Hand-over from the visit to a grounds contractor and the dealer who supplies him.

They keep road banks, dams and rough verges, now cut by men on foot with brush cutters. They want a remote-controlled tracked slope mower, so that the operator stands on safe ground. We would sell it through dealers, about 400 a year.

What they need:
- A 550 mm cut, with the height set from the remote, from 25 mm or lower to 180 mm or higher.
- Work on banks up to 40 degrees, in any direction and at every cutting height.
- Walking pace, at least 4 km/h.
- If the radio or the electric supply fails, it stops and holds itself on the bank. The engine or cutter drive can be stopped from the remote and at the machine.
- Control from 100 m.
- Six hours' work a day with no mains on site. They carry petrol for their other machines.
- Through a gate of 1,100 mm, and into a trailer bay 1,100 mm long. No higher than 650 mm at any cutting height, because of low branches.
- At most 170 kg, for their loading ramp.
- Stones must not fly at the operator, who walks behind or to the side. Blade tips stay below the 96.5 m/s that mower standards allow.
- Rain, dust, wet grass and hidden stumps are normal. Dealers service it with ordinary workshop tools, and the track must be tightened in the field.

Our shop is an ordinary maker of grounds machines: machining, welding, sheet and tube work, coating and assembly. Outside firms supply forgings, mouldings, castings, gears, rubber, electronics, motors and engines.

**Design reasoning**

**What the bank asks**

I start with the limits: 170 kg on 40 degrees. The pull along the slope is 170 × 9.81 × sin 40 = 1,070 N, or 535 N a track. With a twelve-tooth sprocket on a 60 mm pitch, one turn moves the machine 720 mm, so the working radius is 115 mm and each sprocket needs 61 N m, with the track's own drag on top.

Tipping sets the layout. At 990 mm wide, a central mass would have to lie 495 / tan 40 = 590 mm up before the machine rolled sideways, and the whole machine is lower than that. Fore and aft the wheels leave less room, so straight up or down the bank is the critical direction. With 323 mm either side of the middle it would rear at 43 degrees, nose uphill with the deck fully up, which is only 3 degrees in hand. The rear wheels therefore stand 393 mm behind the middle, which takes two more links in each track, and the front ones 323 mm ahead of it.

Batteries alone lose. At about 3 kW for cutting and driving, six hours take 18 kWh, which is over 100 kg even in lithium packs. I use a 4.1 kW vertical-shaft petrol engine with an oil pump. It turns the cutter directly and belts a 28 V, 2,200 W alternator. The tracks are electric, so only cables have to follow between engine and drive.

**A deck that carries its engine**

The engine could sit on the frame above a moving deck, but its drive would then have to follow 180 mm of travel. I bolt the engine to the deck and lift both, about 40 kg. The price is a centre of mass that rises with the cut.

A deck hinged at one end would tilt: 180 mm over its 654 mm length is 16 degrees. Two bell cranks a side, with 220 mm arms and a tie rod between them, keep it level. The arc also carries the deck back as it rises, so its front passes about 9 mm behind the front member. It has only 2 mm a side between the rails, so shim washers on the pins set its side position.

At the top the load is 40 × 9.81 × 0.22 = 86 N m. Two 1,500 N actuators on a 59 mm lever give 176 N m, and their screws lock themselves. A 20 mm tube joins the two front levers. The actuators' 70 mm stroke is all used.

**Cutter**

A fixed blade would pass every stump's blow to the crankshaft. Two swing blades pivot at 170 mm and reach up to 275 mm. At 3,300 rpm the tips run at 346 × 0.275 = 95 m/s. Each 0.18 kg blade pulls 0.18 × 0.2145 × 346² = 4.6 kN. A shouldered bush, spigoted into an 8 mm bar, takes that, so the screw only clamps.

The deck is 3 mm S235, laser cut and folded. Its side and rear walls end 10 mm below the blades, while the front has a slit rubber flap that lets grass in.

**Two track drives**

Each motor gives 800 W at 3,000 rpm, or 2.55 N m. A worm gear at about 70 per cent efficiency and the same ratio would leave 47 N m, too little. One spur stage would need a wheel of over 300 teeth. Two spur stages, 12:64 and 12:59, give 26.2:1 and 63 N m at 94 per cent, with 157 N m at peak. They also lift the motor 91 mm above the sprocket.

At peak the track pulls 157 / 0.115 = 1.37 kN. The sprocket overhangs the main bearing by 43.5 mm, so that pull alone bends the 25 mm shaft with 60 N m, or 39 MPa. Torsion adds 51 MPa. The shaft is 42CrMo4 in a 6205 and a 6003 bearing; the load on the 6205 from the track is 1.37 × 111 / 67.5 = 2.3 kN. The track's tension, the gears' push and the keyway's notch come on top, so fatigue and bearing life are still to be worked out. The gear wheels and the layshaft with its pinion are case hardened.

Holding the bank takes 61 / 26.2 = 2.3 N m at each motor. I choose spring-applied brakes of 4 N m, which close when current is lost. One brake alone would not hold the full load. Before each day's work, on level ground, the controller therefore drives each motor briefly against its closed brake at the rated 42 A, which gives 2.55 N m, and refuses to travel if the motor's voltage shows that it turns.

The gear case is sand cast in aluminium, since 800 a year do not fill a die. Its core forms the gear room, its walls have draft, and the joint face, bearing seats and seal bore are cut in one holding. The cover is a plain 25 mm slab, so it is milled from plate. Sprockets and wheels are sand-cast ductile iron.

**Frame and running gear**

Rails and front member are 30 × 70 × 2.5 tube, and the rails are welded to 6 mm S355 side plates. The rails are broken for the gearboxes, and the plates carry the load past the gap. Folded 4 mm track beams hold three wheels a side, each on two sealed 6204 bearings. The end wheels slide in slots and M10 screws push them out, so a spanner tightens the track. Most frame parts are laser cut or sawn, which needs no dies at 400 a year, and the frame is powder coated after welding.

**Current and cables**

Two 12 Ah batteries make 24 V and cover peaks. The motors draw 84 A together at rating, but the alternator gives 2,200 / 28 = 79 A, so a long full-load climb drains the batteries. It also leaves the cutter less than 1.9 kW. The controller must slow the tracks before batteries or cutter run short, which it doesn't do yet.

The electrical box sits at the rear. A fan cools it, so it is not sealed, and the boards need a protective varnish, not yet specified. The aerial leaves the steel box through a grommet. Sleeved cables leave both front corners, and those to the deck have slack for the lift. The stop button on the rear panel closes the brakes, opens the contactor and earths the ignition. The remote can earth it too.

**Putting it together**

The frame is welded and coated, then gets its wheels and electrics. The deck is completed on a bench with engine, belt and cutter. It is put in from below, the lever and cranks are pinned, and the actuators follow. Each gearbox is closed before it drops into its side plate. The tracks go on last, with the end wheels drawn in. The alternator is clamped from above into nut plates, so the belt is tightened without reaching under the deck.

**Against the brief**

- Cut width: 550 mm nominal, but missed by 3 mm: blades standing straight out sweep 547 mm. They must be 1.5 mm longer, which lowers the governor's limit to 3,330 rpm.
- Cutting height: met, 20 to 200 mm against 25 to 180. At 20 the deck's walls run 10 mm above the ground and the cutter bolt 13 mm, so they will touch on humps; the lift can't yield, so its strength against that blow must be worked out.
- 40 degrees at every height: to be tested. With the deck fully up I estimate the centre of mass 93 mm behind the middle and 252 mm up. (393 − 93) / 252 = 1.19, so it rears at about 50 degrees nose uphill, with 10 in hand. A tilt test must confirm this at every setting, and the engine maker must confirm the angle. The long tracks turn less easily and wrap only 70 degrees of the sprocket, where the shorter ones would wrap 84, so a test at full pull must show that they don't jump teeth. At the full 170 kg, track drag would also take a long climb past the motors' 63 N m rating, so the gears must change: 30:1 would give 72 N m and still 4.3 km/h. Grip isn't shown either: the bank needs a friction of tan 40 = 0.84, so a pull test on wet grass must prove the treads, or they need spikes.
- Speed: met, 114 rpm × 0.72 m = 4.9 km/h against 4.
- Stop and hold: the brakes have the torque with both working, and close on loss of radio or supply; ramp tests of both failures to follow. Engine stop works from remote and panel, but a quick stop of the cutter is missed: with neither clutch nor blade brake, it coasts down. A brake on the engine's flywheel, as on walk-behind mowers but closed by a spring when current is lost, must stop the cutter with the engine; the engine maker must confirm that it fits, and its stopping time must be tested. The cutter will still turn at starting, so the rope must be pulled from behind the machine.
- Radio range and six-hour day: to be tested.
- Width: met, 990 mm against 1,100. Length: met, about 950 mm against 1,100 at the lowest cut, when the deck swings forward. Height: met, about 565 mm against 650 at the highest cut.
- Mass: estimated at 151 kg before cables, petrol and oil, to be weighed.
- Thrown stones: to be tested. Tip speed: 95 m/s at 3,300 rpm, but the governor must hold the engine below 3,350 rpm off load, or 3,330 with the longer blades; to be tested.
- Rain and dust: to be tested, with the vented box as the weak point.
- Hidden stumps: to be tested. The blades swing back, but the bar's ends, 192 mm out, can still hit one, and the crankshaft must survive that.
- Service: met with ordinary workshop tools: spanners, hexagon keys, screwdrivers, pliers and a press. Track tightening needs spanners and fresh thread lock on the axle bolts, and the inner screws sit close behind the side plate's lower edge; to be tried in the field.

The motors have no encoders, so the operator trims any drift.

The flywheel brake, longer blades, 30:1 gears, track slowing and board varnish are not in the model below, and hold up its release.

design.py (build123d, millimetres) builds the pieces and their assembly, and ends with product, the parts list, where each made piece names the folder of its shop programs. Its other words: bodies: what moves as one, the first standing still; joins: how the copies of a body hold; joints: a tree, each at 0 in the pose drawn; loops: pins that close a linkage; couples: gears, screws, belts and cables; rolls: how it runs on the floor; cables: drawn only; order: each copy with the way it comes from, and how far; show: about six seconds of the product at work; along: threaded on before the wire is fixed; yearly: how many are made in a year; spec: the ratings, loads, sizes and flows of such a product; drives: what moves each axis; tolerances: datums, sizes and fits that matter, by piece. Part 1 of 4:

FILE: design.py
"""Radio-controlled tracked slope mower with a 550 mm cut. The front is toward -y, the machine's left is +x."""
import math
from functools import cache

from build123d import *


SIDES = (1, -1)  # left, right
BASE = (Align.CENTER, Align.CENTER, Align.MIN)
HANG = (Align.CENTER, Align.CENTER, Align.MAX)
CLEAR = {3: 3.4, 4: 4.5, 5: 5.5, 6: 6.6, 8: 9, 10: 11, 12: 13}  # clearance holes, ISO 273
UNF = 9.525  # 3/8-24 UNF, the thread in the crankshaft's end
PITCH = {3: 0.5, 4: 0.7, 5: 0.8, 6: 1, 8: 1.25, UNF: 1.058, 10: 1.5, 12: 1.75}
FLATS = {4: 7, 5: 8, 6: 10, 8: 13, UNF: 14.3, 10: 16, 12: 18}
HEX_HEAD = {6: 4, 8: 5.3, UNF: 6, 10: 6.4, 12: 7.5}
WASHER = {6: (6.4, 12, 1.6), 8: (8.4, 16, 1.6), 10: (10.5, 20, 2), 12: (13, 24, 2.5)}  # ISO 7089: bore, outside, thickness
CLINCH = {5: (6.4, 8.7, 2), 6: (8.7, 11, 4)}  # self-clinching nuts: seat, body, its height
CLINCH_HOLE = CLINCH[5][0]
SUNK_HEAD = {5: 11.2, 10: 22.4}  # ISO 10642
BEARINGS = {6003: (17, 22.8, 35, 10), 6204: (20, 28.6, 47, 14), 6205: (25, 33.6, 52, 15), 6301: (12, 19.5, 37, 12)}  # bore, inner ring, outside, width
PRESS, SLIDE, LEAD_IN = 0.012, 0.014, 0.5  # interference of M7 seats and P9 keyways, play of H7 seats, chamfer at a seat's mouth
SEATS = {number: sizes[2] + (-PRESS if number == 6204 else SLIDE) for number, sizes in BEARINGS.items()}  # only the ring that turns is tight
KEYS = {5: (5, 3, 2.3), 8: (7, 4, 3.3)}  # DIN 6885 by width: height, depth in the shaft, depth in the hub
CLEVIS = {8: (14, 3, 2, 3.5), 10: (18, 3, 3.2, 4.5), 12: (20, 4, 3.2, 5.5)}  # ISO 2341 B: head, its height, cross hole, hole to the end

# Frame
WIDTH, HEIGHT = 990, 470
PLATE_T, SIDE_T, HEAVY_T = 4, 6, 8
FRAME_X, FRAME_FRONT, RAIL_TOP = 320, -382, 316
RAIL_W, RAIL_H, TUBE_WALL, TUBE_R = 30, 70, 2.5, 4
RAIL_X, RAIL_Z = FRAME_X - RAIL_W / 2, RAIL_TOP - RAIL_H / 2
RAIL_END, STUB_START = 104, 276  # the rail is broken for the gearbox
RAIL_HOLE, RAIL_HOLE_AT = 12, (-334, 285)
FRONT_HOLE, FRONT_TOP_HOLES, FRONT_FACE_HOLES, FRONT_FACE_Z = 8, (-157, 0, 157), (-235, -53, 53, 235), 302
PLATE_FRONT, PLATE_TOP, PLATE_BOTTOM, PLATE_KNEE, PLATE_TOE = -214, 311, 112, 200, -290
PLATE_TAIL, PLATE_HEEL, ARCH_R = 455, 385, 70
GUSSET, GUSSET_Y, PIVOT_NOTCH = 32, (-150, 40), 26

# Running gear
TRACK_W, TRACK_LINKS, TRACK_BODY, TRACK_DEPTH, TRACK_CORD = 160, 34, 14, 26, 7.5  # pitch 60 on the cords; drawn taut and 0.5% long, which the end wheels' slots take up
TRACK_X = (WIDTH - TRACK_W) / 2
TREAD = [(-74, 5), (-74, 11), (-66, 11), (-58, 4), (-46, 4), (-34, 13), (-17, 11), (-17, 5), (-32, 5), (-45, -4), (-46, -13), (-56, -13), (-57, -4), (-68, 5)]
GUIDE_X, GUIDE_H = 24, 22
END_WHEEL_R, MID_WHEEL_R, WHEEL_Y, BEAM_Y = 70, 55, 358, 35  # the beams' middle lies behind the machine's, so that it doesn't rear on a bank
END_AXLE_Z, MID_AXLE_Z = TRACK_DEPTH + END_WHEEL_R, TRACK_DEPTH + MID_WHEEL_R
WHEELS = ((BEAM_Y - WHEEL_Y, END_AXLE_Z), (BEAM_Y + WHEEL_Y, END_AXLE_Z), (BEAM_Y, MID_AXLE_Z))
RIM_W, RIM_T, WHEEL_WEB, WHEEL_HUB_R, WHEEL_HUB_W, WHEEL_SHOULDER_D = 28, 9, 10, 31, 38, 41
CIRCLIP_GROOVE_D, CIRCLIP_GROOVE_W, CIRCLIP_T = 49.5, 1.85, 1.75  # DIN 472 for a bore of 47
BEAM_TOP, BEAM_BOTTOM, BEAM_TIP_R, BEAM_TIP_Y, BEAM_GAP = 135, 60, 32, 368, 66
BEAM_OUT = TRACK_X + BEAM_GAP / 2 + PLATE_T
WINDOW_W, WINDOW_L, NOTCH_Y = 36, 146, 247
AXLE_SLOT = (313, 373)
AXLE_COLLAR_D, AXLE_THREAD_L, AXLE_DRILL_L, AXLE_SHIM = 27, 22, 28, 1  # the shim is picked to suit the welded beam
AXLE_SPACER = (BEARINGS[6204][0] + 0.25, AXLE_COLLAR_D, BEAM_GAP / 2 - BEARINGS[6204][3] - AXLE_SHIM)
LUG_Y, LUG_REACH, LUG_R, LUG_T = 248, 17, 14, 10
YOKE_W, YOKE_BACK, YOKE_LEG = 28, 24, 28
TENSION_BOLT_L = 120

# Track drive: two spur stages in line under the motor. Its z runs outward from the inner face of the side plate, its x upward.
DRIVE_Y, DRIVE_Z = 190, 267
SPROCKET_R, SPROCKET_TEETH, SPROCKET_TIP, SPROCKET_RIM_R, SPROCKET_RIM_W, SPROCKET_WEB = 107, 12, 116, 95, 20, 12
SPROCKET_HUB_R, SPROCKET_HUB, SPROCKET_BORE, SPROCKET_WINDOWS = 24, (71.5, 121.5), 25, 4
SPROCKET_MID = TRACK_X - FRAME_X
PINION_TEETH, FIRST_TEETH, OUTPUT_TEETH, FIRST_M, OUTPUT_M, SHIFT, BACKLASH = 12, 64, 59, 1, 1.5, 0.3, 0.08
LAY_AT = OUTPUT_M * (PINION_TEETH + OUTPUT_TEETH) / 2
MOTOR_AT = LAY_AT + FIRST_M * (PINION_TEETH + FIRST_TEETH) / 2
RATIO = FIRST_TEETH * OUTPUT_TEETH / PINION_TEETH**2  # 114 rpm at the sprocket, 4.9 km/h
LAY_TURN = 180 / PINION_TEETH  # brings the teeth into mesh
MOTOR_TURN = LAY_TURN * (1 - FIRST_TEETH / PINION_TEETH)
FIRST_Z, PINION_Z, OUTPUT_Z, LAY_SHIM = (-8.5, 1.5), (7, 30), (8, 28), (12.1, 18, 1)  # faces of the gears
LAY_BEARING_Z, INNER_BEARING_Z, MAIN_BEARING_Z = (FIRST_Z[0] - LAY_SHIM[2] - BEARINGS[6301][3], PINION_Z[1] + LAY_SHIM[2]), -21, 44
MAIN_BEARING_TOP, LAY_BEARING_TOP = MAIN_BEARING_Z + BEARINGS[6205][3], LAY_BEARING_Z[1] + BEARINGS[6301][3]
LAY_SEAT_D, OUTPUT_SEAT_D, OUTPUT_COLLAR_D, OUTPUT_NECK_D, WHEEL_PRESS, END_FLOAT = 14, 30, 36, 22, 0.03, 0.3
FIRST_HUB_D, OUTPUT_HUB_D = 24, 48
SEAL_D, SEAL_RING = 42, (SPROCKET_BORE, 30, SPROCKET_HUB[0] - MAIN_BEARING_TOP)  # the lip runs on a hardened ring
OUTPUT_END, OUTPUT_THREAD_L = SPROCKET_HUB[1] - 1, 20
LAY_KEY, OUTPUT_KEY, SPROCKET_KEY = (5, 12, -1), (8, 32, 25.5), (8, 45, 96)  # width, length, middle
CASE_R, CASE_BASE, CASE_TOWER, CASE_BOSS, CASE_NOSE, BOSS_R, NOSE_R = 60, 7, 37, 49, 67, 26, 33
FIRST_ROOM, FIRST_ROOM_R, PINION_ROOM_R, OUTPUT_ROOM, OUTPUT_ROOM_R = 3, 35.5, 13, 30.5, 48.5
COVER_T, COVER_POCKET, COVER_POCKET_R, COVER_EAR_R, COVER_SINK, MOUNT_THREAD_L = 25, 9.5, 22, 11, (10, 7), 18
CASE_SCREW_R, CASE_SCREW_ANGLES, DOWEL_ANGLES, DOWEL_D, DOWEL_L, CASE_THREAD_L = 54.5, (70, 140, 220, 290), (105, 255), 5, 16, 13
MOUNT_BOLTS = ((28, 72), (-51, 51), (-51, -51), (28, -72))
MOTOR_D, MOTOR_L, MOTOR_CAP_D, MOTOR_CAP_L, MOTOR_SPIGOT_D, MOTOR_SCREW_R = 107, 76, 116, 18, 30, 47
MOTOR_WATTS, MOTOR_AMPS, MOTOR_RPM, MOTOR_PEAK, GEAR_EFFICIENCY = 800, 42, 3000, 2.5, 0.94
BRAKE_D, BRAKE_L, BRAKE_TORQUE, BRAKE_WATTS = 83.5, 17, 4, 17
BRAKE_Z = 2 - MOTOR_L
MOTOR_OUTLET = Rot(0, 0, 60) * Pos(MOTOR_D / 2 + 4, 0, 9 - MOTOR_L) * Rot(0, 90, 0)  # where its cable leaves

# Deck lift: a parallelogram of bell cranks. Holes are given as radius and angle from the long arm.
PIVOT_Y, PIVOT_Z, LEVER_X = (-303, 6), 301, 274
ARM, ARM_DIP, PIVOT_BOSS_R, ARM_END_R = 220, 26.5, 18, 13
MOTOR_ROOM, RELIEF_BLEND = 12, 20  # the rear crank is hollowed to stay clear of the track motor at the highest cut
BAR_HOLE, TIE_HOLE, PUSH_HOLE, TIE_HOLE_D = (120, 132.5), (85, 101.5), (72, 126), 10  # the actuator's stroke of 70 gives the whole cutting range
BAR_D, BAR_WALL, BAR_L, BAR_BOSS_R, LINK_X, LINK_T = 20, 2, 652, 17, 320, 6
BUSH_D, BUSH_FLANGE, SLEEVE_D, PIVOT_PIN_L, DECK_PIN_L, SIDE_PLAY = 14, 1, 18, 65, 32, 0.3
SHIM_T, SPARE_SHIMS = WASHER[12][2], 2  # washers are moved from one side of a crank to the other to suit the weldments
PIVOT_SLEEVE = (12.2, SLEEVE_D - 0.2, FRAME_X - LEVER_X - HEAVY_T / 2 - BUSH_FLANGE - SHIM_T - SIDE_PLAY)  # bore, outside, length
FORK_L, FORK_SLOT, FORK_W, TIE_D, TIE_L, TIE_THREAD_L = 60, 40, 20, 10, 225, 34  # forks to DIN 71752, G 10 x 40
ANCHOR, ANCHOR_FOOT, ANCHOR_R, ANCHOR_GAP = (-88, 348), (-62, -26), 11, 15.5
RAM_TUBE_D, RAM_TUBE_END, RAM_COLLAR, RAM_ROD_D, RAM_GEARS, RAM_MOTOR_D, RAM_MOTOR_OFF, RAM_MOTOR_END = 33, 140, 10, 20, (14, 36), 38, 44, 108

# Deck and cutter
CUT_D, CUT_RANGE, CUT_NOW = 550, (20, 200), 117
DECK_T, DECK_X, DECK_Y, DECK_TOP, SKIRT_H, LIP_H, DECK_NOTCH = 3, 288, (-354, 300), 187, 80, 30, 4
DECK_LUG_W = 60
FLAP_T, FLAP_H, FLAP_SLITS, FLAP_SLIT_H = 3, 74, (-115, -45, 45, 115), 40
STRIP_L, STRIP_W, STRIP_DROP, STRIP_BOLTS, STRIP_PITCH, FLAP_TOP = 560, 22, 16, 11, 52.5, 13
ENGINE_Y, ENGINE_PCD, ENGINE_PILOT_D, CRANK_D, CRANK_L, CRANK_SHOULDER = -12, 203, 60, 25, 62, 5
BELT_DROP, BELT_CENTRES, PULLEY_D, ALTERNATOR_PULLEY_D = 20, 237.6, 125, 75  # AX30 belt
ALTERNATOR_Y = ENGINE_Y + BELT_CENTRES
ALTERNATOR_D, ALTERNATOR_H, ALTERNATOR_BOLTS, ALTERNATOR_FOOT_T, ALTERNATOR_HOLE = 130, 160, (74, 22), 10, 86
ALTERNATOR_SLIDE, NUT_PLATE_W = (-13, 12), 20  # to slacken the belt, and to tighten it
PULLEY_HUB_L, BLADE_HUB_D, BLADE_HUB_L, BLADE_HUB_SPIGOT, CRANK_KEY_L, CUTTER_BOLT_L = 26, 48, 26, (38, 7.5), 50, 31.75
CUTTER_WASHER = (10.5, 50, 6)  # bridges the hub's bore and spigot under the bolt's full preload
BLADE_PIVOT_R, BLADE_BAR_R, BLADE_T, BLADE_W, BLADE_EDGE_L, BLADE_BEVEL, BLADE_LAND = 170, (36, 22), 5, 44, 70, 25, 0.4
BLADE_BUSH_D, BLADE_BUSH_L, BLADE_BUSH_FLANGE, BLADE_BUSH_SPIGOT, BLADE_BOLT_HOLE, SPIGOT_PLAY = 22, 5.4, (32, 3), (14, 7.5), 10.2, 0.04
BLADE_BAR_Z = DECK_TOP - CRANK_SHOULDER - PULLEY_HUB_L - BLADE_HUB_L - HEAVY_T
BLADE_REACH = math.sqrt((CUT_D / 2 - BLADE_PIVOT_R) ** 2 - (BLADE_W / 2) ** 2)
GUARD_T, GUARD_X, GUARD_Y, GUARD_H, GUARD_FOOT, GUARD_BOLT_Y, GUARD_HOLE = 2, 104, (-130, 284), 33, 28, (-90, 110), 56
HOOD_T, HOOD_X, HOOD_Y, HOOD_TOP, HOOD_FOOT, HOOD_APRON, HOOD_BOLT_Y = 2, 140, (156, 292), 420, 28, 30, (180, 270)
THROTTLE_AT, THROTTLE_SCREWS = (215, 398), (-25, 25)
HOOD_GROMMET_AT, HOOD_GROMMET, HOOD_HOLE_AT, HOOD_HOLE_D = (274, 396), (18, 13), (18, 268), 4  # the grommet's hole and bore

# Engine, from the crankshaft's axis at the foot; half outlines run from front to rear.
SHROUD = {163: [(46, -222), (74, -206), (122, -58), (124, 30), (96, 112)], 196: [(50, -226), (78, -210), (128, -58), (130, 30), (100, 120)],
          222: [(48, -208), (68, -196), (120, -54), (121, 36), (90, 119)], 233: [(56, -140), (72, -132), (114, -48), (114, 48), (80, 117)]}
DOME = {233: [(64, -126), (110, -45), (108, 50), (72, 113)], 278: [(57, -81), (72, -45), (72, 42), (61, 72)]}
DOME_SCREWS, DOME_SCREW_Z = ((0, -105), (88, 58), (-88, 58)), 243
HEAD_X, HEAD_Z, HEAD_FACE, HEAD_W = 29, 95, -222, 114
CLEANER_AT, DIPSTICK_AT, FILLER_AT, FILLER_TILT = (149, -172), (-141, 16), (101, 113, 206), 30
MUFFLER_AT, MUFFLER_SIZE = (-116, -174, 102), (92, 144, 102)
GUARD_SCREWS, LID_CLIP_ANGLES, LID_Z = ((-13, 58), (12, -44)), (60, 240), 168  # on top of the muffler, from its middle; round the air cleaner
CONTROL_PLATE_Z, STOP_TERMINAL, THROTTLE_CLAMP = 133, (162, -92, 140), (158, 44)

# Electrical box. The panel's x runs to the right as seen from behind, its y upward.
SHEET_T, BOX_X, BOX_FRONT, BOX_Z, BOX_DEPTH, BOX_LEAN = 1.5, 317, 345, (232, 468), 134, 5
BOX_H = BOX_Z[1] - BOX_Z[0]
BOX_TOP_DEPTH = BOX_DEPTH - BOX_H * math.tan(math.radians(BOX_LEAN))
BOX_FLOOR, BOX_WALL = BOX_Z[0] + SHEET_T, BOX_FRONT + SHEET_T
REAR_OUTLINE = (2 * (BOX_X - SHEET_T), (BOX_H - 2 * SHEET_T) / math.cos(math.radians(BOX_LEAN)) - 0.3)
RIM_OPENING, FRAME_OPENING, FRAME_EAR, PANEL_SIZE, PANEL_RECESS = (606, 214), (570, 186), 20, (600, 208), 7
PANEL_SCREWS = [(x, y) for y in (88, -88) for x in (-240, 0, 240)]
LOUVRE, LOUVRE_AT, LOUVRE_PITCH, LOUVRES = (94, 12, 4), (-119, 4), 18.5, 6
BUTTON_AT, ROCKER_AT, METER_AT, CHECK_AT, PLUGS_AT = (0, 47), (98, 42), (205, 42), (205, -36), ((0, -34), (98, -34))
BUTTON_D, ROCKER_CUT, METER_CUT, CHECK_D, PLUG_D = 22, (22, 28.5), (60, 28), 16, 22
METER_WINDOW, METER_WINDOW_AT, METER_BUTTONS = (50, 16), 2, ((0, -11), (15, -11))
GROMMET_AT, GROMMET_HOLE, GROMMET_BORE = (297, 434), 25, 19
TIE_DEPTH, DRAIN_AT, DRAIN_D = 16, (200, 460), 6
FAN_AT, FAN_SIZE, FAN_T, FAN_PITCH, GRILLE_SLOTS = (402, 355), 80, 25, 71.5, 16
FILTER_AT, FILTER_SIZE, FILTER_PITCH, FILTER_T, FILTER_HOLE = (397, 347), 96, 82.5, 7, 84
SOCKET_AT, SOCKET_D, SOCKET_PITCH = (397, 414), 22, 36
BATTERY, BATTERY_Y, BATTERY_GAP, BATTERY_POST, PAD_T, PAD_FREE_T = (151, 98, 95), 404, 6, (62, 34), 5.5, 8
BATTERY_X, BATTERY_PLAY, FENCE_T, FENCE_W = (BATTERY[0] + BATTERY_GAP) / 2, 2.6, 3, 6  # the pockets take a battery 2 over its size
STRAP_T, STRAP_W, STRAP_FOOT = 2, 24, 26
STRAP_X, STRAP_H = BATTERY[0] + BATTERY_GAP / 2 + BATTERY_PLAY + STRAP_T, BATTERY[2] + PAD_T + STRAP_T - FENCE_T
MAIN_X, CHARGE_X, CONTACTOR_X, FUSE_X, FLOOR_UNIT_Y, FLOOR_UNIT_PITCH, CONTACTOR_D = 208, 250, -235, 292, 415, 44, 54
UNIT_H, STUDS, STUD_L = {MAIN_X: 36, CHARGE_X: 36, CONTACTOR_X: 62, FUSE_X: 22}, ((-11, 0), (11, 0), (0, -12)), 10
CARRIER, CARRIER_T, CARRIER_Z, STANDOFF_D, STANDOFF_L = (552, 104), 2, 410, 4.2, 6
CARRIER_SCREWS = [(s * 266, -25) for s in SIDES]
BOARD_T, BOARD_INSET, CONTROL_BOARD, DRIVER_BOARD, DRIVER_X, RECEIVER_X, POST_H = 1.6, 5, (160, 96), (126, 96), 193, 112, 10.5
DRIVER_POSTS = {"plus": (9, 33), "minus": (6, -39), "motor A": (-25, 0), "motor B": (35, 0), "signal": (-33, -41)}
POST_PINS, POST_PIN_D = [(2.54 * i, 2.54 * j) for i in range(-2, 3) for j in range(-2, 3) if 2 in (abs(i), abs(j))], 1.5  # of a press-fit terminal
HEAT_PAD, HEAT_PAD_AT = (104, 40), (5, 4)  # under the MOSFETs
CONTROL_PLUGS = {"supply": (-52, -37), "contactor": (26, -37), "fan": (52, -37), "left lift": (-52, 37), "right lift": (-6, 37), "ignition": (42, 37),
                 "receiver": (71, 18), "left driver": (-71, -8), "right driver": (71, -14), "left brake": (-28, 37), "right brake": (18, 37), "link": (-71, 18)}


def polar(radius, angle):
    return radius * math.cos(math.radians(angle)), radius * math.sin(math.radians(angle))


def on_lever(hole, pivot=0, turn=0):
    """Where a crank's hole lies, as y and z, with the crank turned from its drawn place."""
    y, z = polar(hole[0], hole[1] - ARM_DIP + turn)
    return PIVOT_Y[pivot] + y, PIVOT_Z + z


def lift_angle(cut):
    """How far the cranks turn from their drawn place to give that cutting height."""
    return math.degrees(math.asin((cut - CUT_NOW) / ARM - math.sin(math.radians(ARM_DIP)))) + ARM_DIP


def ram_stroke(cut):
    return math.dist(ANCHOR, on_lever(PUSH_HOLE, turn=lift_angle(cut))) - RAM_L


def corners(length, width):
    return [(x * length / 2, y * width / 2) for y in (1, -1) for x in (-1, 1)]


def board_holes(size):
    return corners(size[0] - 2 * BOARD_INSET, size[1] - 2 * BOARD_INSET)


RAM_L = math.dist(ANCHOR, on_lever(PUSH_HOLE))
DECK_PINS = [on_lever((ARM, 0), pivot) for pivot in (0, 1)]
DECK_LUG_X = LEVER_X - HEAVY_T - BUSH_FLANGE - SHIM_T - SIDE_PLAY
STRIP_HOLES = [(k - STRIP_BOLTS // 2) * STRIP_PITCH for k in range(STRIP_BOLTS)]
ENGINE_BOLTS = [polar(ENGINE_PCD / 2, angle) for angle in (30, 150, 270)]
ALTERNATOR_HOLES = corners(2 * ALTERNATOR_BOLTS[0], 2 * ALTERNATOR_BOLTS[1])
GUARD_BOLTS = [(s * (GUARD_X + GUARD_FOOT - 11), y) for s in SIDES for y in (*GUARD_BOLT_Y, GUARD_Y[1] - 30)]
HOOD_BOLTS = [(s * (HOOD_X + HOOD_FOOT - 11), y) for s in SIDES for y in HOOD_BOLT_Y]
CASE_SCREWS = [polar(CASE_SCREW_R, angle) for angle in CASE_SCREW_ANGLES]
DOWELS = [polar(CASE_SCREW_R, angle) for angle in DOWEL_ANGLES]
MOTOR_SCREWS = [(MOTOR_AT + x, y) for x, y in (polar(MOTOR_SCREW_R, angle) for angle in (0, 120, 240))]
STRAP_SCREWS = [(s * (STRAP_X + STRAP_FOOT - 10), BATTERY_Y) for s in SIDES]
FLOOR_SCREWS = [(x, FLOOR_UNIT_Y + s * FLOOR_UNIT_PITCH / 2) for x in UNIT_H for s in SIDES]
BOARDS = ((0, CONTROL_BOARD), (-DRIVER_X, DRIVER_BOARD), (DRIVER_X, DRIVER_BOARD))
STANDOFFS = [(middle + x, y) for middle, size in BOARDS for x, y in board_holes(size)]
TRACK_WHEELS = ((DRIVE_Y, DRIVE_Z, SPROCKET_R), (*WHEELS[0], END_WHEEL_R), (*WHEELS[1], END_WHEEL_R))


# Outlines that several pieces share

def wrap_angles(circles):
    """Direction of the outward normal on each straight of a band laid anticlockwise round circles (x, y, r)."""
    pairs = zip(circles, [*circles[1:], circles[0]])
    return [math.degrees(math.atan2(b[1] - a[1], b[0] - a[0]) - math.acos((a[2] - b[2]) / math.dist(a[:2], b[:2]))) for a, b in pairs]


def wrap_edges(circles, grow=0):
    angles, edges = wrap_angles(circles), []
    for k, circle in enumerate(circles):
        following = circles[(k + 1) % len(circles)]
        start, end = angles[k - 1], angles[k]
        arc = [Vector(circle[:2]) + Vector(polar(circle[2] + grow, a)) for a in (start, start + (end - start) % 360 / 2, end)]
        edges += [Edge.make_three_point_arc(*arc), Edge.make_line(arc[-1], Vector(following[:2]) + Vector(polar(following[2] + grow, end)))]
    return edges


def wrap(*circles, grow=0):
    """The face inside that band."""
    return Face(Wire(wrap_edges(circles, grow)))


def drafted(circles, low, high, draft=2):
    """The same outline as a cast boss or pocket, narrower at the top."""
    with BuildPart() as boss:
        for z, grow in ((low, 0), (high, -round((high - low) * math.tan(math.radians(draft)), 1))):
            with BuildSketch(Plane.XY.offset(z)):
                add(wrap(*circles, grow=grow))
        loft(ruled=True)
    return boss.part


def turned(profile):
    """A solid of revolution about z through points (radius, z); a third number rounds that corner."""
    with BuildPart() as body:
        with BuildSketch(Plane.XZ) as section:
            with BuildLine():
                Polyline(*[point[:2] for point in profile], close=True)
            make_face()
            for point in profile:
                if len(point) == 3:
                    fillet(section.vertices().sort_by_distance((*point[:2], 0))[0], point[2])
        revolve(axis=Axis.Z)
    return body.part


def sleeve_profile(bore, outside, length, edge=0.5):
    """Half section of a plain sleeve with broken outer edges, from the bore round to the bore."""
    r = outside / 2
    return [(bore / 2, 0), (r - edge, 0), (r, edge), (r, length - edge), (r - edge, length), (bore / 2, length)]


def folded(outside, thickness):
    """Section of a sheet with square bends of one thickness' inside radius. The metal lies to the right of the path."""
    path = [Vector(point) for point in outside]
    normals = [(b - a).normalized().cross(Vector(0, 0, 1)) for a, b in zip(path, path[1:])]
    shifts = [normals[0], *(a + b for a, b in zip(normals, normals[1:])), normals[-1]]
    inside = [point + shift * thickness for point, shift in zip(path, shifts)]
    with BuildSketch() as section:
        with BuildLine():
            Polyline(*path, *inside[::-1], close=True)
        make_face()
        for k in range(1, len(path) - 1):
            convex = normals[k - 1].cross(normals[k]).Z < 0
            for point, outer in ((path[k], convex), (inside[k], not convex)):
                fillet(section.vertices().sort_by_distance(point)[0], thickness * (2 if outer else 1))
    return section.sketch


def gear_outline(module, teeth, shift):
    """Involute teeth of 20 degrees, one of them on +x."""
    pressure = math.radians(20)
    pitch_r = module * teeth / 2
    base, root, tip = pitch_r * math.cos(pressure), pitch_r - module * (1.25 - shift), pitch_r + module * (1 + shift)
    at_base = (math.pi * module / 2 + 2 * shift * module * math.tan(pressure) - BACKLASH) / (2 * pitch_r) + math.tan(pressure) - pressure

    def half(r):
        roll = math.acos(min(base / r, 1))
        return math.degrees(at_base - math.tan(roll) + roll)

    low = max(base, root)
    radii = [low + (tip - low) * f for f in (0, 0.15, 0.5, 1)]
    edges = []
    for k in range(teeth):
        middle, step = 360 * k / teeth, 360 / teeth
        rising, falling = ([polar(r, middle + way * half(r)) for r in radii] for way in (-1, 1))
        edges += [Edge.make_spline([Vector(p) for p in rising]), Edge.make_line(rising[-1], falling[-1]), Edge.make_spline([Vector(p) for p in falling[::-1]])]
        floor = [falling[0], polar(low, middle + step - half(low))]
        if root < base:
            floor[1:1] = [polar(root, middle + half(low)), polar(root, middle + step - half(low))]
        edges += [Edge.make_line(a, b) for a, b in zip(floor, floor[1:])]
    return Face(Wire(edges))


def shaft_keyway(key, shaft_d):
    width, length, middle = key
    with BuildPart() as keyway:
        with BuildSketch(Plane((shaft_d / 2 - KEYS[width][1], 0, middle), (0, 0, 1), (1, 0, 0))):
            SlotOverall(length, width - PRESS)
        extrude(amount=width)
    return keyway.part


def keyed_bore(bore, width):
    with BuildSketch() as hole:
        Circle(bore / 2)
        Rectangle(bore / 2 + KEYS[width][2], width, align=(Align.MIN, Align.CENTER))
    return hole.sketch


def drilled(diameter, depth, point=140):
    """A blind hole from z = 0 downward, with the drill's point."""
    return turned([(0, 0), (diameter / 2, 0), (diameter / 2, -depth), (0, -depth - diameter / 2 / math.tan(math.radians(point / 2)))])


def tapped(size, thread, depth, point=140):
    """A blind thread from z = 0 downward, and the core hole beyond it."""
    core = (size - PITCH[size]) / 2
    return turned([(0, 0), (size / 2, 0), (size / 2, -thread), (core, -thread), (core, -depth), (0, -depth - core / math.tan(math.radians(point / 2)))])


# Frame

def tube_section(width, height):
    with BuildSketch() as section:
        RectangleRounded(width, height, TUBE_R)
        RectangleRounded(width - 2 * TUBE_WALL, height - 2 * TUBE_WALL, TUBE_R - TUBE_WALL, mode=Mode.SUBTRACT)
    return section.sketch


def make_front_member():
    with BuildPart() as member:
        with BuildSketch(Plane.YZ):
            add(tube_section(RAIL_W, RAIL_H))
        extrude(amount=FRAME_X + 1, both=True)
        for s in SIDES:
            split(bisect_by=Plane((s * RAIL_X, 0, 0), z_dir=(-s, -1, 0)))  # mitres
        with Locations(*[(x, 0, 0) for x in FRONT_TOP_HOLES]):
            Cylinder(FRONT_HOLE / 2, RAIL_H, align=BASE, mode=Mode.SUBTRACT)
        with Locations(Plane.XZ):
            with Locations(*[(x, FRONT_FACE_Z - RAIL_Z) for x in FRONT_FACE_HOLES]):
                Cylinder(FRONT_HOLE / 2, RAIL_W, align=BASE, mode=Mode.SUBTRACT)
    return member.part


def make_left_rail():
    with BuildPart() as rail:
        with BuildSketch(Plane.XZ.offset(-RAIL_END)):
            add(tube_section(RAIL_W, RAIL_H))
        extrude(amount=RAIL_END - FRAME_FRONT + 1)
        split(bisect_by=Plane((0, FRAME_FRONT + RAIL_W / 2, 0), z_dir=(1, 1, 0)))  # mitre
        with Locations(Plane.YZ):
            with Locations(*[(y, PIVOT_Z - RAIL_Z) for y in PIVOT_Y]):
                Cylinder(SLEEVE_D / 2, 2 * RAIL_W, mode=Mode.SUBTRACT)
            with Locations((RAIL_HOLE_AT[0], RAIL_HOLE_AT[1] - RAIL_Z)):
                Cylinder(RAIL_HOLE / 2, RAIL_W, align=BASE, mode=Mode.SUBTRACT)
    return rail.part


def make_right_rail():
    with BuildPart() as rail:
        add(make_left_rail())
        mirror(about=Plane.YZ, mode=Mode.REPLACE)
    return rail.part


def make_rail_stub():
    with BuildPart() as stub:
        with BuildSketch(Plane.XZ):
            add(tube_section(RAIL_W, RAIL_H))
        extrude(amount=STUB_START - BOX_FRONT)
    return stub.part


def make_rear_member():
    with BuildPart() as member:
        with BuildSketch(Plane.YZ):
            add(tube_section(RAIL_W, RAIL_W))
        extrude(amount=FRAME_X, both=True)
    return member.part


def make_pivot_sleeve():  # keeps the rail from being crushed and sets the crank's place
    return turned(sleeve_profile(*PIVOT_SLEEVE))


def make_side_plate():
    arch_top = BOX_Z[0] - 12
    with BuildPart() as plate:
        with BuildSketch():
            with BuildLine():
                Polyline((PLATE_HEEL, arch_top - ARCH_R), (PLATE_HEEL, PLATE_BOTTOM), (PLATE_TOE, PLATE_BOTTOM), (PLATE_TOE, BEAM_TOP + 8), (PLATE_FRONT, PLATE_KNEE),
                         (PLATE_FRONT, PLATE_TOP), (BOX_FRONT, PLATE_TOP), (BOX_FRONT, BOX_Z[0] + 8), (PLATE_TAIL, BOX_Z[0] + 8), (PLATE_TAIL, arch_top))
                RadiusArc((PLATE_TAIL, arch_top), (PLATE_HEEL, arch_top - ARCH_R), -ARCH_R)
            make_face()
            add(wrap((DRIVE_Y, DRIVE_Z, CASE_R), (DRIVE_Y, DRIVE_Z + MOTOR_AT, CASE_R), grow=1.5), mode=Mode.SUBTRACT)  # the gear case drops in here
            with Locations(*[(DRIVE_Y + y, DRIVE_Z + z) for z, y in MOUNT_BOLTS]):
                Circle(CLEAR[8] / 2, mode=Mode.SUBTRACT)
            with Locations((PIVOT_Y[1], PLATE_TOP)):
                SlotCenterToCenter(2 * (PLATE_TOP - PIVOT_Z), PIVOT_NOTCH, rotation=90, mode=Mode.SUBTRACT)  # notch for the rear pivot's head
        extrude(amount=SIDE_T)
    return plate.part


def cheek_outline(top):
    """A track beam's cheek as y and z, with its axle hole and tension slots."""
    with BuildSketch() as cheek:
        with Locations((0, BEAM_BOTTOM)):
            Rectangle(2 * BEAM_TIP_Y, top - BEAM_BOTTOM, align=(Align.CENTER, Align.MIN))
        with Locations((0, BEAM_BOTTOM + BEAM_TIP_R)):
            SlotCenterToCenter(2 * BEAM_TIP_Y, 2 * BEAM_TIP_R)
        with Locations(*[(s * sum(AXLE_SLOT) / 2, END_AXLE_Z) for s in SIDES]):
            SlotCenterToCenter(AXLE_SLOT[1] - AXLE_SLOT[0], CLEAR[12], mode=Mode.SUBTRACT)
        with Locations((0, MID_AXLE_Z)):
            Circle(CLEAR[12] / 2, mode=Mode.SUBTRACT)
    return cheek.sketch


def wheel_windows():
    with BuildSketch() as windows:
        SlotOverall(WINDOW_L, WINDOW_W, rotation=90)
        with Locations(*[(0, s * (NOTCH_Y + WINDOW_L / 2)) for s in SIDES]):
            SlotOverall(WINDOW_L, WINDOW_W, rotation=90)
    return windows.sketch


def make_track_beam():  # x from the track's middle
    outer, under_bend = BEAM_OUT - TRACK_X, BEAM_TOP - 2 * PLATE_T
    with BuildPart() as beam:
        with BuildSketch(Plane.XZ):
            add(folded([(FRAME_X + SIDE_T - TRACK_X, BEAM_TOP), (outer, BEAM_TOP), (outer, under_bend - 1)], PLATE_T))
        extrude(amount=BEAM_TIP_Y, both=True)
        with BuildSketch(Plane.YZ.offset(outer - PLATE_T)):
            add(cheek_outline(under_bend))
        extrude(amount=PLATE_T)
        with BuildSketch(Plane.XY.offset(BEAM_TOP)):
            add(wheel_windows())
        extrude(amount=-PLATE_T, mode=Mode.SUBTRACT)
    return beam.part


def make_inner_cheek():
    with BuildPart() as cheek:
        extrude(cheek_outline(BEAM_TOP - PLATE_T), amount=PLATE_T)
    return cheek.part


def make_tension_lug():
    with BuildPart() as lug:
        with BuildSketch():
            Circle(LUG_R)
            Rectangle(LUG_REACH, 2 * LUG_R, align=(Align.MAX, Align.CENTER))
            Circle(10 / 2, mode=Mode.SUBTRACT)  # M10
        extrude(amount=LUG_T)
    return lug.part


def make_gusset():
    with BuildPart() as gusset:
        with BuildSketch():
            Polygon((7, 0), (GUSSET, 0), (GUSSET, 5), (5, GUSSET), (0, GUSSET), (0, 7), align=None)
        extrude(amount=PLATE_T)
    return gusset.part


def make_actuator_bracket():  # its origin is the pin
    drop, (front, rear) = RAIL_TOP - ANCHOR[1], (y - ANCHOR[0] for y in ANCHOR_FOOT)
    with BuildPart() as bracket:
        with BuildSketch():
            add(wrap((0, 0, ANCHOR_R), (front + 12, drop - 4, 8), (rear - 4, drop - 4, 8)))
            with Locations((0, drop)):
                Rectangle(4 * rear, 20, align=(Align.CENTER, Align.MAX), mode=Mode.SUBTRACT)
            Circle(8.2 / 2, mode=Mode.SUBTRACT)
        extrude(amount=PLATE_T)
    return bracket.part


# Running gear

def wheel_face(radius):
    """One side of a ground wheel from hub to tread: the dish stays as cast, with 8 degrees of draft."""
    rim, web, inner = RIM_W / 2, WHEEL_WEB / 2, radius - RIM_T
    return [(WHEEL_HUB_R - 1, WHEEL_HUB_W / 2), (WHEEL_HUB_R + 1, web, 3), (inner - 1, web, 3), (inner + 0.3, rim), (radius - 1.5, rim), (radius, rim - 1.5)]


def wheel_profile(radius):
    seat, width = SEATS[6204], BEARINGS[6204][3]
    hub, face = WHEEL_HUB_W / 2, wheel_face(radius)
    bore = [(WHEEL_SHOULDER_D / 2, -hub), (WHEEL_SHOULDER_D / 2, -width), (seat / 2, -width), (seat / 2, width), (CIRCLIP_GROOVE_D / 2, width),
            (CIRCLIP_GROOVE_D / 2, width + CIRCLIP_GROOVE_W), (seat / 2, width + CIRCLIP_GROOVE_W), (seat / 2, hub - 0.8), (seat / 2 + 0.8, hub)]
    return bore + face + [(point[0], -point[1], *point[2:]) for point in face[::-1]]


def make_end_wheel():
    return turned(wheel_profile(END_WHEEL_R))


def make_middle_wheel():
    return turned(wheel_profile(MID_WHEEL_R))


def axle_profile():  # short, so that the bolts clamp the spacer, the shim and the inner rings
    bore, _, _, width = BEARINGS[6204]
    r, collar, end = bore / 2 - 0.005, AXLE_COLLAR_D / 2, BEAM_GAP / 2
    return [(0, -end), (collar - 0.5, -end), (collar, -end + 0.5), (collar, -width), (r, -width), (r, end - 2.5), (r - 1, end - 1.5), (0, end - 1.5)]


def make_wheel_axle():
    profile = axle_profile()
    with BuildPart() as axle:
        add(turned(profile))
        with Locations(Pos(0, 0, profile[-1][1]), Pos(0, 0, profile[0][1]) * Rot(180, 0, 0)):
            add(tapped(12, AXLE_THREAD_L, AXLE_DRILL_L), mode=Mode.SUBTRACT)
    return axle.part


def make_axle_spacer():
    return turned(sleeve_profile(*AXLE_SPACER))


def make_tension_yoke():  # its origin is the axle; the screw's head pushes on the leg at +x
    with BuildPart() as yoke:
        with BuildSketch(Plane.XZ):
            add(folded([(YOKE_BACK, YOKE_LEG), (YOKE_BACK, 0), (0, 0)], PLATE_T))
        extrude(amount=YOKE_W / 2, both=True)
        Cylinder(YOKE_W / 2, PLATE_T, align=BASE)
        Cylinder(CLEAR[12] / 2, PLATE_T, align=BASE, mode=Mode.SUBTRACT)
    return yoke.part


def track_stations(phase):
    """One frame for each link, on the track's inner face: x across, y along, z outward. Phase 0 is the top of the sprocket."""
    edges = wrap_edges(TRACK_WHEELS, TRACK_CORD)
    length = sum(edge.length for edge in edges)
    start = math.radians((90 - wrap_angles(TRACK_WHEELS)[-1]) % 360) * (SPROCKET_R + TRACK_CORD)
    stations = []
    for k in range(TRACK_LINKS):
        run = (start + (k + phase) * length / TRACK_LINKS) % length
        for edge in edges:
            if run <= edge.length:
                point, way = edge @ (run / edge.length), edge % (run / edge.length)
                outward = Vector(0, way.Y, -way.X)
                stations.append(Plane(Vector(0, point.X, point.Y) - outward * TRACK_CORD, (1, 0, 0), outward).location)
                break
            run -= edge.length
    return stations


def make_track():
    with BuildPart() as link:
        for z, spread in ((TRACK_BODY - 6, (1.04, 2.1)), (TRACK_DEPTH, (1, 1))):
            with BuildSketch(Plane.XY.offset(z)):
                with BuildLine():
                    Polyline(*[((x + 47) * spread[0] - 47, y + (spread[1] - 1) * (5 if 0 < k < 7 else -5)) for k, (x, y) in enumerate(TREAD)], close=True)
                make_face()
        loft(ruled=True)
        add(link.part.rotate(Axis.Z, 180))
        for s in SIDES:  # guide horns of the steel core
            with BuildSketch(Plane((s * GUIDE_X, 0, 3))):
                Rectangle(15, 28)
            with BuildSketch(Plane((s * (GUIDE_X + 1), 0, -GUIDE_H))):
                Rectangle(8, 10)
            loft(ruled=True)
    with BuildPart() as pocket:  # takes a sprocket tooth between two cores
        with Locations((0, 0, -3)):
            Box(20, 32, 13.5, align=BASE)
        Box(8, 14, TRACK_DEPTH, align=BASE)
    with BuildPart() as track:
        for width, depth in ((TRACK_W, TRACK_BODY - 4), (TRACK_W - 24, TRACK_BODY)):
            with BuildSketch(Plane.YZ):
                add(wrap(*TRACK_WHEELS, grow=depth))
                add(wrap(*TRACK_WHEELS), mode=Mode.SUBTRACT)
            extrude(amount=width / 2, both=True)
        with Locations(*track_stations(0.5)):
            add(link.part)  # the treads stay flat round the wheels
        with Locations(*track_stations(0)):
            add(pocket.part, mode=Mode.SUBTRACT)
    return track.part


# Track drive

def sprocket_casting(stock=0):
    """The sprocket about its middle plane before it is bored, with stock on the hub's faces."""
    low, high = SPROCKET_HUB[0] - SPROCKET_MID - stock, SPROCKET_HUB[1] - SPROCKET_MID + stock
    rim, web, hub = SPROCKET_RIM_W / 2, SPROCKET_WEB / 2, SPROCKET_HUB_R
    slope = 1 / 30
    face = [(hub, web, 4), (SPROCKET_RIM_R - 1, web, 2), (SPROCKET_RIM_R, rim), (SPROCKET_R - 0.5, rim)]
    with BuildSketch() as window:
        with BuildLine():
            Polyline(polar(SPROCKET_RIM_R - 6, -38), polar(hub + 8, -28), polar(hub + 8, 28), polar(SPROCKET_RIM_R - 6, 38))
            RadiusArc(polar(SPROCKET_RIM_R - 6, 38), polar(SPROCKET_RIM_R - 6, -38), SPROCKET_RIM_R - 6)
        make_face()
        fillet(window.vertices(), 9)
    with BuildPart() as sprocket:
        add(turned([(0, high), (hub - (high - web) * slope, high), *face, (SPROCKET_R, 0), *[(p[0], -p[1], *p[2:]) for p in face[::-1]], (hub + (low + web) * slope, low), (0, low)]))
        with BuildSketch() as teeth:
            with PolarLocations(0, SPROCKET_TEETH):
                Polygon((SPROCKET_R - 4, -12), (SPROCKET_TIP, -6), (SPROCKET_TIP, 6), (SPROCKET_R - 4, 12), align=None)
        extrude(amount=web, both=True, taper=3)
        fillet([edge for edge in sprocket.edges(Select.NEW) if abs((edge @ 0.5).Z) > 1], 2)  # roots of the teeth
        with BuildSketch():
            with PolarLocations(0, SPROCKET_WINDOWS, start_angle=45):
                add(window.sketch)
        extrude(amount=web + 1, both=True, taper=-4, mode=Mode.SUBTRACT)
    return sprocket.part


def make_sprocket():
    with BuildPart() as sprocket:
        add(sprocket_casting())
        extrude(keyed_bore(SPROCKET_BORE, SPROCKET_KEY[0]), amount=SPROCKET_R, both=True, mode=Mode.SUBTRACT)
    return sprocket.part


def gear_case_room():
    """The room for the gears, which a sand core forms."""
    with BuildPart() as room:
        add(drafted([(0, 0, OUTPUT_ROOM_R), (LAY_AT, 0, FIRST_ROOM_R), (MOTOR_AT, 0, PINION_ROOM_R), (LAY_AT, 0, FIRST_ROOM_R)], 0, FIRST_ROOM))
        fillet(room.faces().sort_by(Axis.Z)[-1].edges(), 2)
        add(drafted([(0, 0, OUTPUT_ROOM_R - 0.4), (LAY_AT, 0, BOSS_R - 3)], 0, OUTPUT_ROOM))
        fillet(room.faces().sort_by(Axis.Z)[-1].edges(), 2)
    return room.part


def gear_case_outside():
    with BuildPart() as case:
        add(drafted([(0, 0, CASE_R), (MOTOR_AT, 0, CASE_R)], 0, CASE_BASE))
        fillet(case.faces().sort_by(Axis.Z)[-1].edges(), 2)
        add(drafted([(0, 0, CASE_R - 0.4), (LAY_AT, 0, BOSS_R + 6)], 1, CASE_TOWER))
        fillet(case.faces().sort_by(Axis.Z)[-1].edges(), 3)
        add(drafted([(16, 0, CASE_R - 7), (LAY_AT, 0, BOSS_R + 9)], CASE_BASE - 1, CASE_BASE + 3, 45))  # blends the tower into the base
        add(drafted([(0, 0, NOSE_R + 4), (LAY_AT, 0, BOSS_R - 2)], CASE_TOWER - 1, CASE_BOSS))
        add(turned([(0, CASE_TOWER - 1), (NOSE_R + 1, CASE_TOWER - 1), (NOSE_R, CASE_NOSE, 3), (0, CASE_NOSE)]))
        fillet([edge for face in case.faces().filter_by(Plane.XY).sort_by(Axis.Z)[2:] for wire in face.inner_wires() for edge in wire.edges()], 2)
    return case.part


def seat(diameter, depth):
    """A bore from z = 0 downward, with a lead-in at its mouth."""
    r = diameter / 2
    return turned([(0, 0), (r + LEAD_IN, 0), (r, -LEAD_IN), (r, -depth), (0, -depth)])


def make_gear_case():  # packed with grease; flange sealant closes its joint and the motor's
    with BuildPart() as case:
        add(gear_case_outside())
        add(gear_case_room(), mode=Mode.SUBTRACT)
        for x, number, top in ((0, 6205, MAIN_BEARING_TOP), (LAY_AT, 6301, LAY_BEARING_TOP)):
            with Locations(Pos(x, 0, OUTPUT_ROOM) * Rot(180, 0, 0)):
                add(seat(SEATS[number], top - OUTPUT_ROOM), mode=Mode.SUBTRACT)
        with Locations((LAY_AT, 0, LAY_BEARING_TOP)):
            Cylinder(SEATS[6301] / 2 - 3, 1, align=BASE, mode=Mode.SUBTRACT)  # clears the inner ring
        with Locations((0, 0, CASE_NOSE)):
            add(seat(SEAL_D, CASE_NOSE - MAIN_BEARING_TOP), mode=Mode.SUBTRACT)  # the seal goes in from outside, flush with the nose
        with Locations(*[Pos(x, y) * Rot(180, 0, 0) for x, y in CASE_SCREWS]):
            add(tapped(5, CASE_THREAD_L, CASE_THREAD_L + 3), mode=Mode.SUBTRACT)
        with Locations(*[Pos(x, y) * Rot(180, 0, 0) for x, y in DOWELS]):
            add(drilled(DOWEL_D, DOWEL_L / 2 + 2), mode=Mode.SUBTRACT)
        with Locations(*[(x, y, CASE_BASE) for x, y in MOTOR_SCREWS]):
            CounterSinkHole(CLEAR[5] / 2, SUNK_HEAD[5] / 2, CASE_BASE, 90)
    return case.part


def gear_cover_outline():
    with BuildSketch() as outline:
        add(wrap((0, 0, CASE_R), (MOTOR_AT, 0, CASE_R)))
        add(wrap(*[(x, y, COVER_EAR_R) for x, y in MOUNT_BOLTS]))
        fillet([v for v in outline.vertices() if v.X > MOUNT_BOLTS[0][0] and v.X < MOTOR_AT - 1 and abs(abs(v.Y) - CASE_R) < 0.01], 10)
    return outline.sketch


def gear_cover_pocket():
    return wrap((0, 0, COVER_POCKET_R), (LAY_AT, 0, FIRST_ROOM_R), (MOTOR_AT, 0, MOTOR_SPIGOT_D / 2 + 2), (LAY_AT, 0, FIRST_ROOM_R))


def dowel_slot():  # points at the other dowel, so that both go in
    with BuildSketch() as slot:
        with Locations(DOWELS[1]):
            SlotOverall(DOWEL_D + 1, DOWEL_D + 0.02, rotation=90)
    return slot.sketch


def make_gear_cover():
    with BuildPart() as cover:
        extrude(gear_cover_outline(), amount=COVER_T, dir=(0, 0, -1))
        extrude(gear_cover_pocket(), amount=COVER_POCKET, dir=(0, 0, -1), mode=Mode.SUBTRACT)
        for x, number, z in ((0, 6003, INNER_BEARING_Z), (LAY_AT, 6301, LAY_BEARING_Z[0])):
            with Locations((x, 0, -COVER_POCKET)):
                add(seat(SEATS[number], END_FLOAT - z - COVER_POCKET), mode=Mode.SUBTRACT)
            with Locations((x, 0)):
                Hole(SEATS[number] / 2 - 3, END_FLOAT - z + 0.5)  # clears the inner ring
        with Locations(Pos(MOTOR_AT, 0, -COVER_T) * Rot(180, 0, 0)):
            add(seat(MOTOR_SPIGOT_D, COVER_T), mode=Mode.SUBTRACT)
        with Locations(*MOTOR_SCREWS):
            Hole(CLEAR[5] / 2)
        with Locations(*[Pos(x, y, -COVER_T) * Rot(180, 0, 0) for x, y in CASE_SCREWS]):
            CounterBoreHole(CLEAR[5] / 2, COVER_SINK[0] / 2, COVER_SINK[1], COVER_T)  # keeps the heads clear of the deck's skirt
        with Locations(*MOUNT_BOLTS):
            add(tapped(8, MOUNT_THREAD_L, MOUNT_THREAD_L + 3), mode=Mode.SUBTRACT)
        with Locations(*DOWELS):
            add(drilled(DOWEL_D, DOWEL_L / 2 + 2), mode=Mode.SUBTRACT)
        extrude(dowel_slot(), amount=DOWEL_L / 2 + 1, dir=(0, 0, -1), mode=Mode.SUBTRACT)
    return cover.part


def layshaft_profile():
    journal, body = BEARINGS[6301][0] / 2 + 0.003, (LAY_SEAT_D + WHEEL_PRESS) / 2
    tip = OUTPUT_M * (PINION_TEETH / 2 + 1 + SHIFT)
    low, high = LAY_BEARING_Z[0], LAY_BEARING_TOP
    return [(journal - 0.5, low), (journal, low + 0.5), (journal, FIRST_Z[0] + 0.2), (body - 0.3, FIRST_Z[0] + 0.2), (body, FIRST_Z[0] + 0.5), (body, PINION_Z[0]), (tip, PINION_Z[0]),
            (tip, PINION_Z[1]), (journal, PINION_Z[1]), (journal, high - 0.5), (journal - 0.5, high)]


def make_layshaft():
    profile = layshaft_profile()
    core = [(min(r, LAY_SEAT_D / 2 + 0.5), z) for r, z in profile]
    with BuildPart() as shaft:
        add(turned([(0, core[0][1]), *core, (0, core[-1][1])]))
        with BuildSketch(Plane.XY.offset(PINION_Z[0])):
            add(gear_outline(OUTPUT_M, PINION_TEETH, SHIFT))
        extrude(amount=PINION_Z[1] - PINION_Z[0])
        add(shaft_keyway(LAY_KEY, LAY_SEAT_D), mode=Mode.SUBTRACT)
    return shaft.part


def first_wheel_hub():
    """Half section of a wheel's hub, from the wheel's face outward."""
    r, end = FIRST_HUB_D / 2, PINION_Z[0] - FIRST_Z[0]
    return [(r, FIRST_Z[1] - FIRST_Z[0]), (r, end - 0.5), (r - 0.5, end)]


def output_wheel_hub():  # its nose bears on the main bearing's inner ring only
    r, nose, end = OUTPUT_HUB_D / 2, BEARINGS[6205][1] / 2, MAIN_BEARING_Z - OUTPUT_Z[0]
    return [(r, OUTPUT_Z[1] - OUTPUT_Z[0]), (r, end - 2), (r - 0.5, end - 1.5), (nose + 1.5, end - 1.5), (nose, end)]


def gear_wheel(module, teeth, hub, bore, key):
    with BuildPart() as wheel:
        extrude(gear_outline(module, teeth, -SHIFT), amount=hub[0][1], dir=(0, 0, 1))
        add(turned([(0, hub[0][1]), *hub, (0, hub[-1][1])]))
        extrude(keyed_bore(bore, key), amount=hub[-1][1], mode=Mode.SUBTRACT)
    return wheel.part


def make_first_wheel():
    return gear_wheel(FIRST_M, FIRST_TEETH, first_wheel_hub(), LAY_SEAT_D, LAY_KEY[0])


def make_output_wheel():
    return gear_wheel(OUTPUT_M, OUTPUT_TEETH, output_wheel_hub(), OUTPUT_SEAT_D, OUTPUT_KEY[0])

def output_shaft_profile():  # the sprocket's bolt clamps sprocket, seal ring, main bearing and wheel against the collar
    tail, body, main, end = BEARINGS[6003][0] / 2 + 0.003, (OUTPUT_SEAT_D + WHEEL_PRESS) / 2, BEARINGS[6205][0] / 2 + 0.004, SPROCKET_BORE / 2 - 0.01
    neck, collar, shoulder = OUTPUT_NECK_D / 2, OUTPUT_COLLAR_D / 2, INNER_BEARING_Z + BEARINGS[6003][3]
    return [(tail - 0.5, INNER_BEARING_Z), (tail, INNER_BEARING_Z + 0.5), (tail, shoulder), (neck, shoulder), (neck, OUTPUT_Z[0] - 6), (collar, OUTPUT_Z[0] - 6), (collar, OUTPUT_Z[0]),
            (body, OUTPUT_Z[0]), (body, MAIN_BEARING_Z - 2), (body - 0.6, MAIN_BEARING_Z - 0.5), (main, MAIN_BEARING_Z - 0.5), (main, MAIN_BEARING_TOP - 1), (end, MAIN_BEARING_TOP - 0.5),
            (end, OUTPUT_END - 1), (end - 1, OUTPUT_END)]


def make_output_shaft():
    with BuildPart() as shaft:
        add(turned([(0, INNER_BEARING_Z), *output_shaft_profile(), (0, OUTPUT_END)]))
        add(shaft_keyway(OUTPUT_KEY, OUTPUT_SEAT_D), mode=Mode.SUBTRACT)
        add(shaft_keyway(SPROCKET_KEY, SPROCKET_BORE), mode=Mode.SUBTRACT)
        with Locations((0, 0, OUTPUT_END)):
            add(tapped(8, OUTPUT_THREAD_L, OUTPUT_THREAD_L + 4), mode=Mode.SUBTRACT)
    return shaft.part


def make_motor_stator():  # its flange face is z = 0
    r, spigot = MOTOR_D / 2, MOTOR_SPIGOT_D / 2 - 0.02
    with BuildPart() as stator:
        add(turned([(5.55, 4), (spigot - 0.5, 4), (spigot, 3.5), (spigot, 0), (r, 0), (r, -MOTOR_L), (BRAKE_D / 2 + 1, -MOTOR_L), (BRAKE_D / 2 + 1, BRAKE_Z),
                    (5.55, BRAKE_Z), (5.55, BRAKE_Z + 4), (39, BRAKE_Z + 4), (39, -14), (5.55, -14)]))
        with Locations(*[(x - MOTOR_AT, y) for x, y in MOTOR_SCREWS]):
            Hole(5 / 2, 12)
        with Locations(MOTOR_OUTLET):
            Cylinder(8, 6, align=HANG)
    return stator.part


def make_motor_brake():  # coil, springs and pressure plate; the disc runs in its slot
    r = BRAKE_D / 2
    return turned([(12, 0), (r, 0), (r, -BRAKE_L), (12, -BRAKE_L), (12, -4.6), (r - 7, -4.6), (r - 7, -1.9), (12, -1.9)])


def make_brake_disc():  # with its hub on the motor's shaft
    r = BRAKE_D / 2 - 8
    return turned([(5.5, -0.5), (10, -0.5), (10, -2), (r, -2), (r, -4.5), (10, -4.5), (10, -9), (5.5, -9)])


def make_motor_end_cap():  # its joint with the can is z = 0
    r, deep, room = MOTOR_CAP_D / 2, MOTOR_CAP_L, BRAKE_D / 2 + 1
    floor = MOTOR_L + BRAKE_Z - BRAKE_L - 0.5
    with BuildPart() as cap:
        add(turned([(0, -deep - 6), (17, -deep - 6, 2), (20, -deep), (r - 4, -deep, 3), (r - 3, -10), (r, -10), (r, -7), (r - 1.5, -7), (r - 1.5, -5), (r, -5), (r, 0),
                    (room, 0), (room, floor), (0, floor)]))
        with Locations((0, 0, -deep)):
            with PolarLocations(34, 6):
                Box(32, 4, 5)  # ribs
            with PolarLocations(MOTOR_SCREW_R, 2, start_angle=30):
                Cylinder(4, 3, align=HANG)  # heads of the through bolts
            with PolarLocations(31, 2, start_angle=90):
                Cylinder(3.5, 3, align=HANG)  # screws that release the brake for towing
    return cap.part


def make_motor_rotor():  # armature, commutator and the pinion that is cut on its shaft
    end, pinion = BRAKE_Z - 10, COVER_T + FIRST_Z[0] - 0.5
    with BuildPart() as rotor:
        add(turned([(0, end), (5.5, end), (5.5, BRAKE_Z + 4.3), (17, BRAKE_Z + 4.3), (17, -57), (38, -57), (38, -16), (9, -16), (9, -14.3), (5.5, -14.3), (5.5, pinion), (0, pinion)]))
        with BuildSketch(Plane.XY.offset(pinion)):
            add(gear_outline(FIRST_M, PINION_TEETH, SHIFT))
        extrude(amount=FIRST_Z[1] - FIRST_Z[0] + 1)
    return rotor.part


# Deck lift

def crank_outline(*upper):
    """A bell crank about its pivot: the long arm along +x, and an upright arm round the given bosses."""
    with BuildSketch() as outline:
        add(wrap((0, 0, PIVOT_BOSS_R), (ARM, 0, ARM_END_R)))
        add(wrap((0, 0, PIVOT_BOSS_R), *[(*polar(*hole), r) for hole, r in upper]))
        fillet(outline.vertices().sort_by_distance((PIVOT_BOSS_R, PIVOT_BOSS_R, 0))[0], 20)
        with Locations((0, 0), (ARM, 0)):
            Circle(BUSH_D / 2, mode=Mode.SUBTRACT)
        with Locations(polar(*TIE_HOLE)):
            Circle(TIE_HOLE_D / 2, mode=Mode.SUBTRACT)
    return outline.sketch


def make_front_lever():
    with BuildPart() as lever:
        with BuildSketch():
            add(crank_outline((TIE_HOLE, ARM_END_R), (BAR_HOLE, BAR_BOSS_R)))
            with Locations(polar(*BAR_HOLE)):
                Circle(BAR_D / 2 + 0.15, mode=Mode.SUBTRACT)
            with Locations(polar(*PUSH_HOLE)):
                Circle(8.2 / 2, mode=Mode.SUBTRACT)
        extrude(amount=HEAVY_T)
    return lever.part


def make_rear_crank():
    motor = Vector(DRIVE_Y - PIVOT_Y[1], DRIVE_Z + MOTOR_AT - PIVOT_Z).rotate(Axis.Z, ARM_DIP - lift_angle(CUT_RANGE[1]))
    with BuildPart() as crank:
        with BuildSketch() as outline:
            add(crank_outline((TIE_HOLE, ARM_END_R)))
            with Locations(motor):
                Circle(MOTOR_D / 2 + MOTOR_ROOM, mode=Mode.SUBTRACT)
            fillet(outline.vertices().sort_by_distance(motor)[:2], RELIEF_BLEND)
        extrude(amount=HEAVY_T)
    return crank.part


def make_outer_link():  # hangs from the lift bar and carries the outer end of the actuator's pin
    with BuildPart() as link:
        with BuildSketch():
            add(wrap((*polar(*BAR_HOLE), BAR_BOSS_R), (*polar(*PUSH_HOLE), ARM_END_R)))
            with Locations(polar(*BAR_HOLE)):
                Circle(BAR_D / 2 + 0.15, mode=Mode.SUBTRACT)
            with Locations(polar(*PUSH_HOLE)):
                Circle(8.2 / 2, mode=Mode.SUBTRACT)
        extrude(amount=LINK_T)
    return link.part


def make_lift_bar():
    with BuildPart() as bar:
        Cylinder(BAR_D / 2, BAR_L)
        Hole(BAR_D / 2 - BAR_WALL)
    return bar.part


def make_tie_rod():  # M10 at both ends
    r, end = TIE_D / 2, TIE_L / 2
    return turned([(0, -end), (r - 1, -end), (r, 1 - end), (r, end - 1), (r - 1, end), (0, end)])


def make_tie_fork():  # the pin lies along x, the shank points to +z
    with BuildPart() as fork:
        with BuildSketch(Plane.YZ):
            Circle(FORK_W / 2 + 1)
            Rectangle(FORK_W, FORK_SLOT + 6, align=(Align.CENTER, Align.MIN))
            Rectangle(FORK_W, 3 * FORK_L, mode=Mode.INTERSECT)
            Circle(10.05 / 2, mode=Mode.SUBTRACT)
        extrude(amount=FORK_W / 2, both=True)
        Box(FORK_W / 2, FORK_W, 2 * FORK_SLOT, mode=Mode.SUBTRACT)
        with Locations((0, 0, FORK_SLOT)):
            Cylinder(FORK_W / 2 - 1, FORK_L - FORK_SLOT, align=BASE)
            Cylinder(TIE_D / 2, FORK_L - FORK_SLOT, align=BASE, mode=Mode.SUBTRACT)
    return fork.part


def make_actuator_gearbox():  # the rear pin lies along x, the rod points to +z, the motor is at +y
    with BuildPart() as gearbox:
        with BuildSketch(Plane.XY.offset(RAM_GEARS[0])):
            add(wrap((0, 0, 19), (0, RAM_MOTOR_OFF, 20)))
        extrude(amount=RAM_GEARS[1] - RAM_GEARS[0])
        fillet(gearbox.faces().sort_by(Axis.Z)[0].edges(), 4)
        with BuildSketch(Plane.XY.offset(RAM_GEARS[1] - 6)):  # seam between housing and cover
            add(wrap((0, 0, 19), (0, RAM_MOTOR_OFF, 20), grow=1))
            add(wrap((0, 0, 19), (0, RAM_MOTOR_OFF, 20), grow=-0.6), mode=Mode.SUBTRACT)
        extrude(amount=0.8, mode=Mode.SUBTRACT)
        with Locations((0, RAM_MOTOR_OFF, RAM_GEARS[0])):
            Cylinder(5, 4, align=HANG)  # the lead's gland
            with Locations(*[(s * 10.5, y) for s in SIDES for y in (6, -22)]):
                Cylinder(2.8, 2, align=HANG)  # screw heads
            with Locations((0, -RAM_MOTOR_OFF / 2)):
                Box(3, 22, 2.5, align=HANG)  # rib
        with BuildSketch(Plane.YZ):
            Circle(9)
            Rectangle(18, RAM_GEARS[0], align=(Align.CENTER, Align.MIN))
            Circle(8.1 / 2, mode=Mode.SUBTRACT)
        extrude(amount=ANCHOR_GAP / 2 - 0.5, both=True)
    return gearbox.part
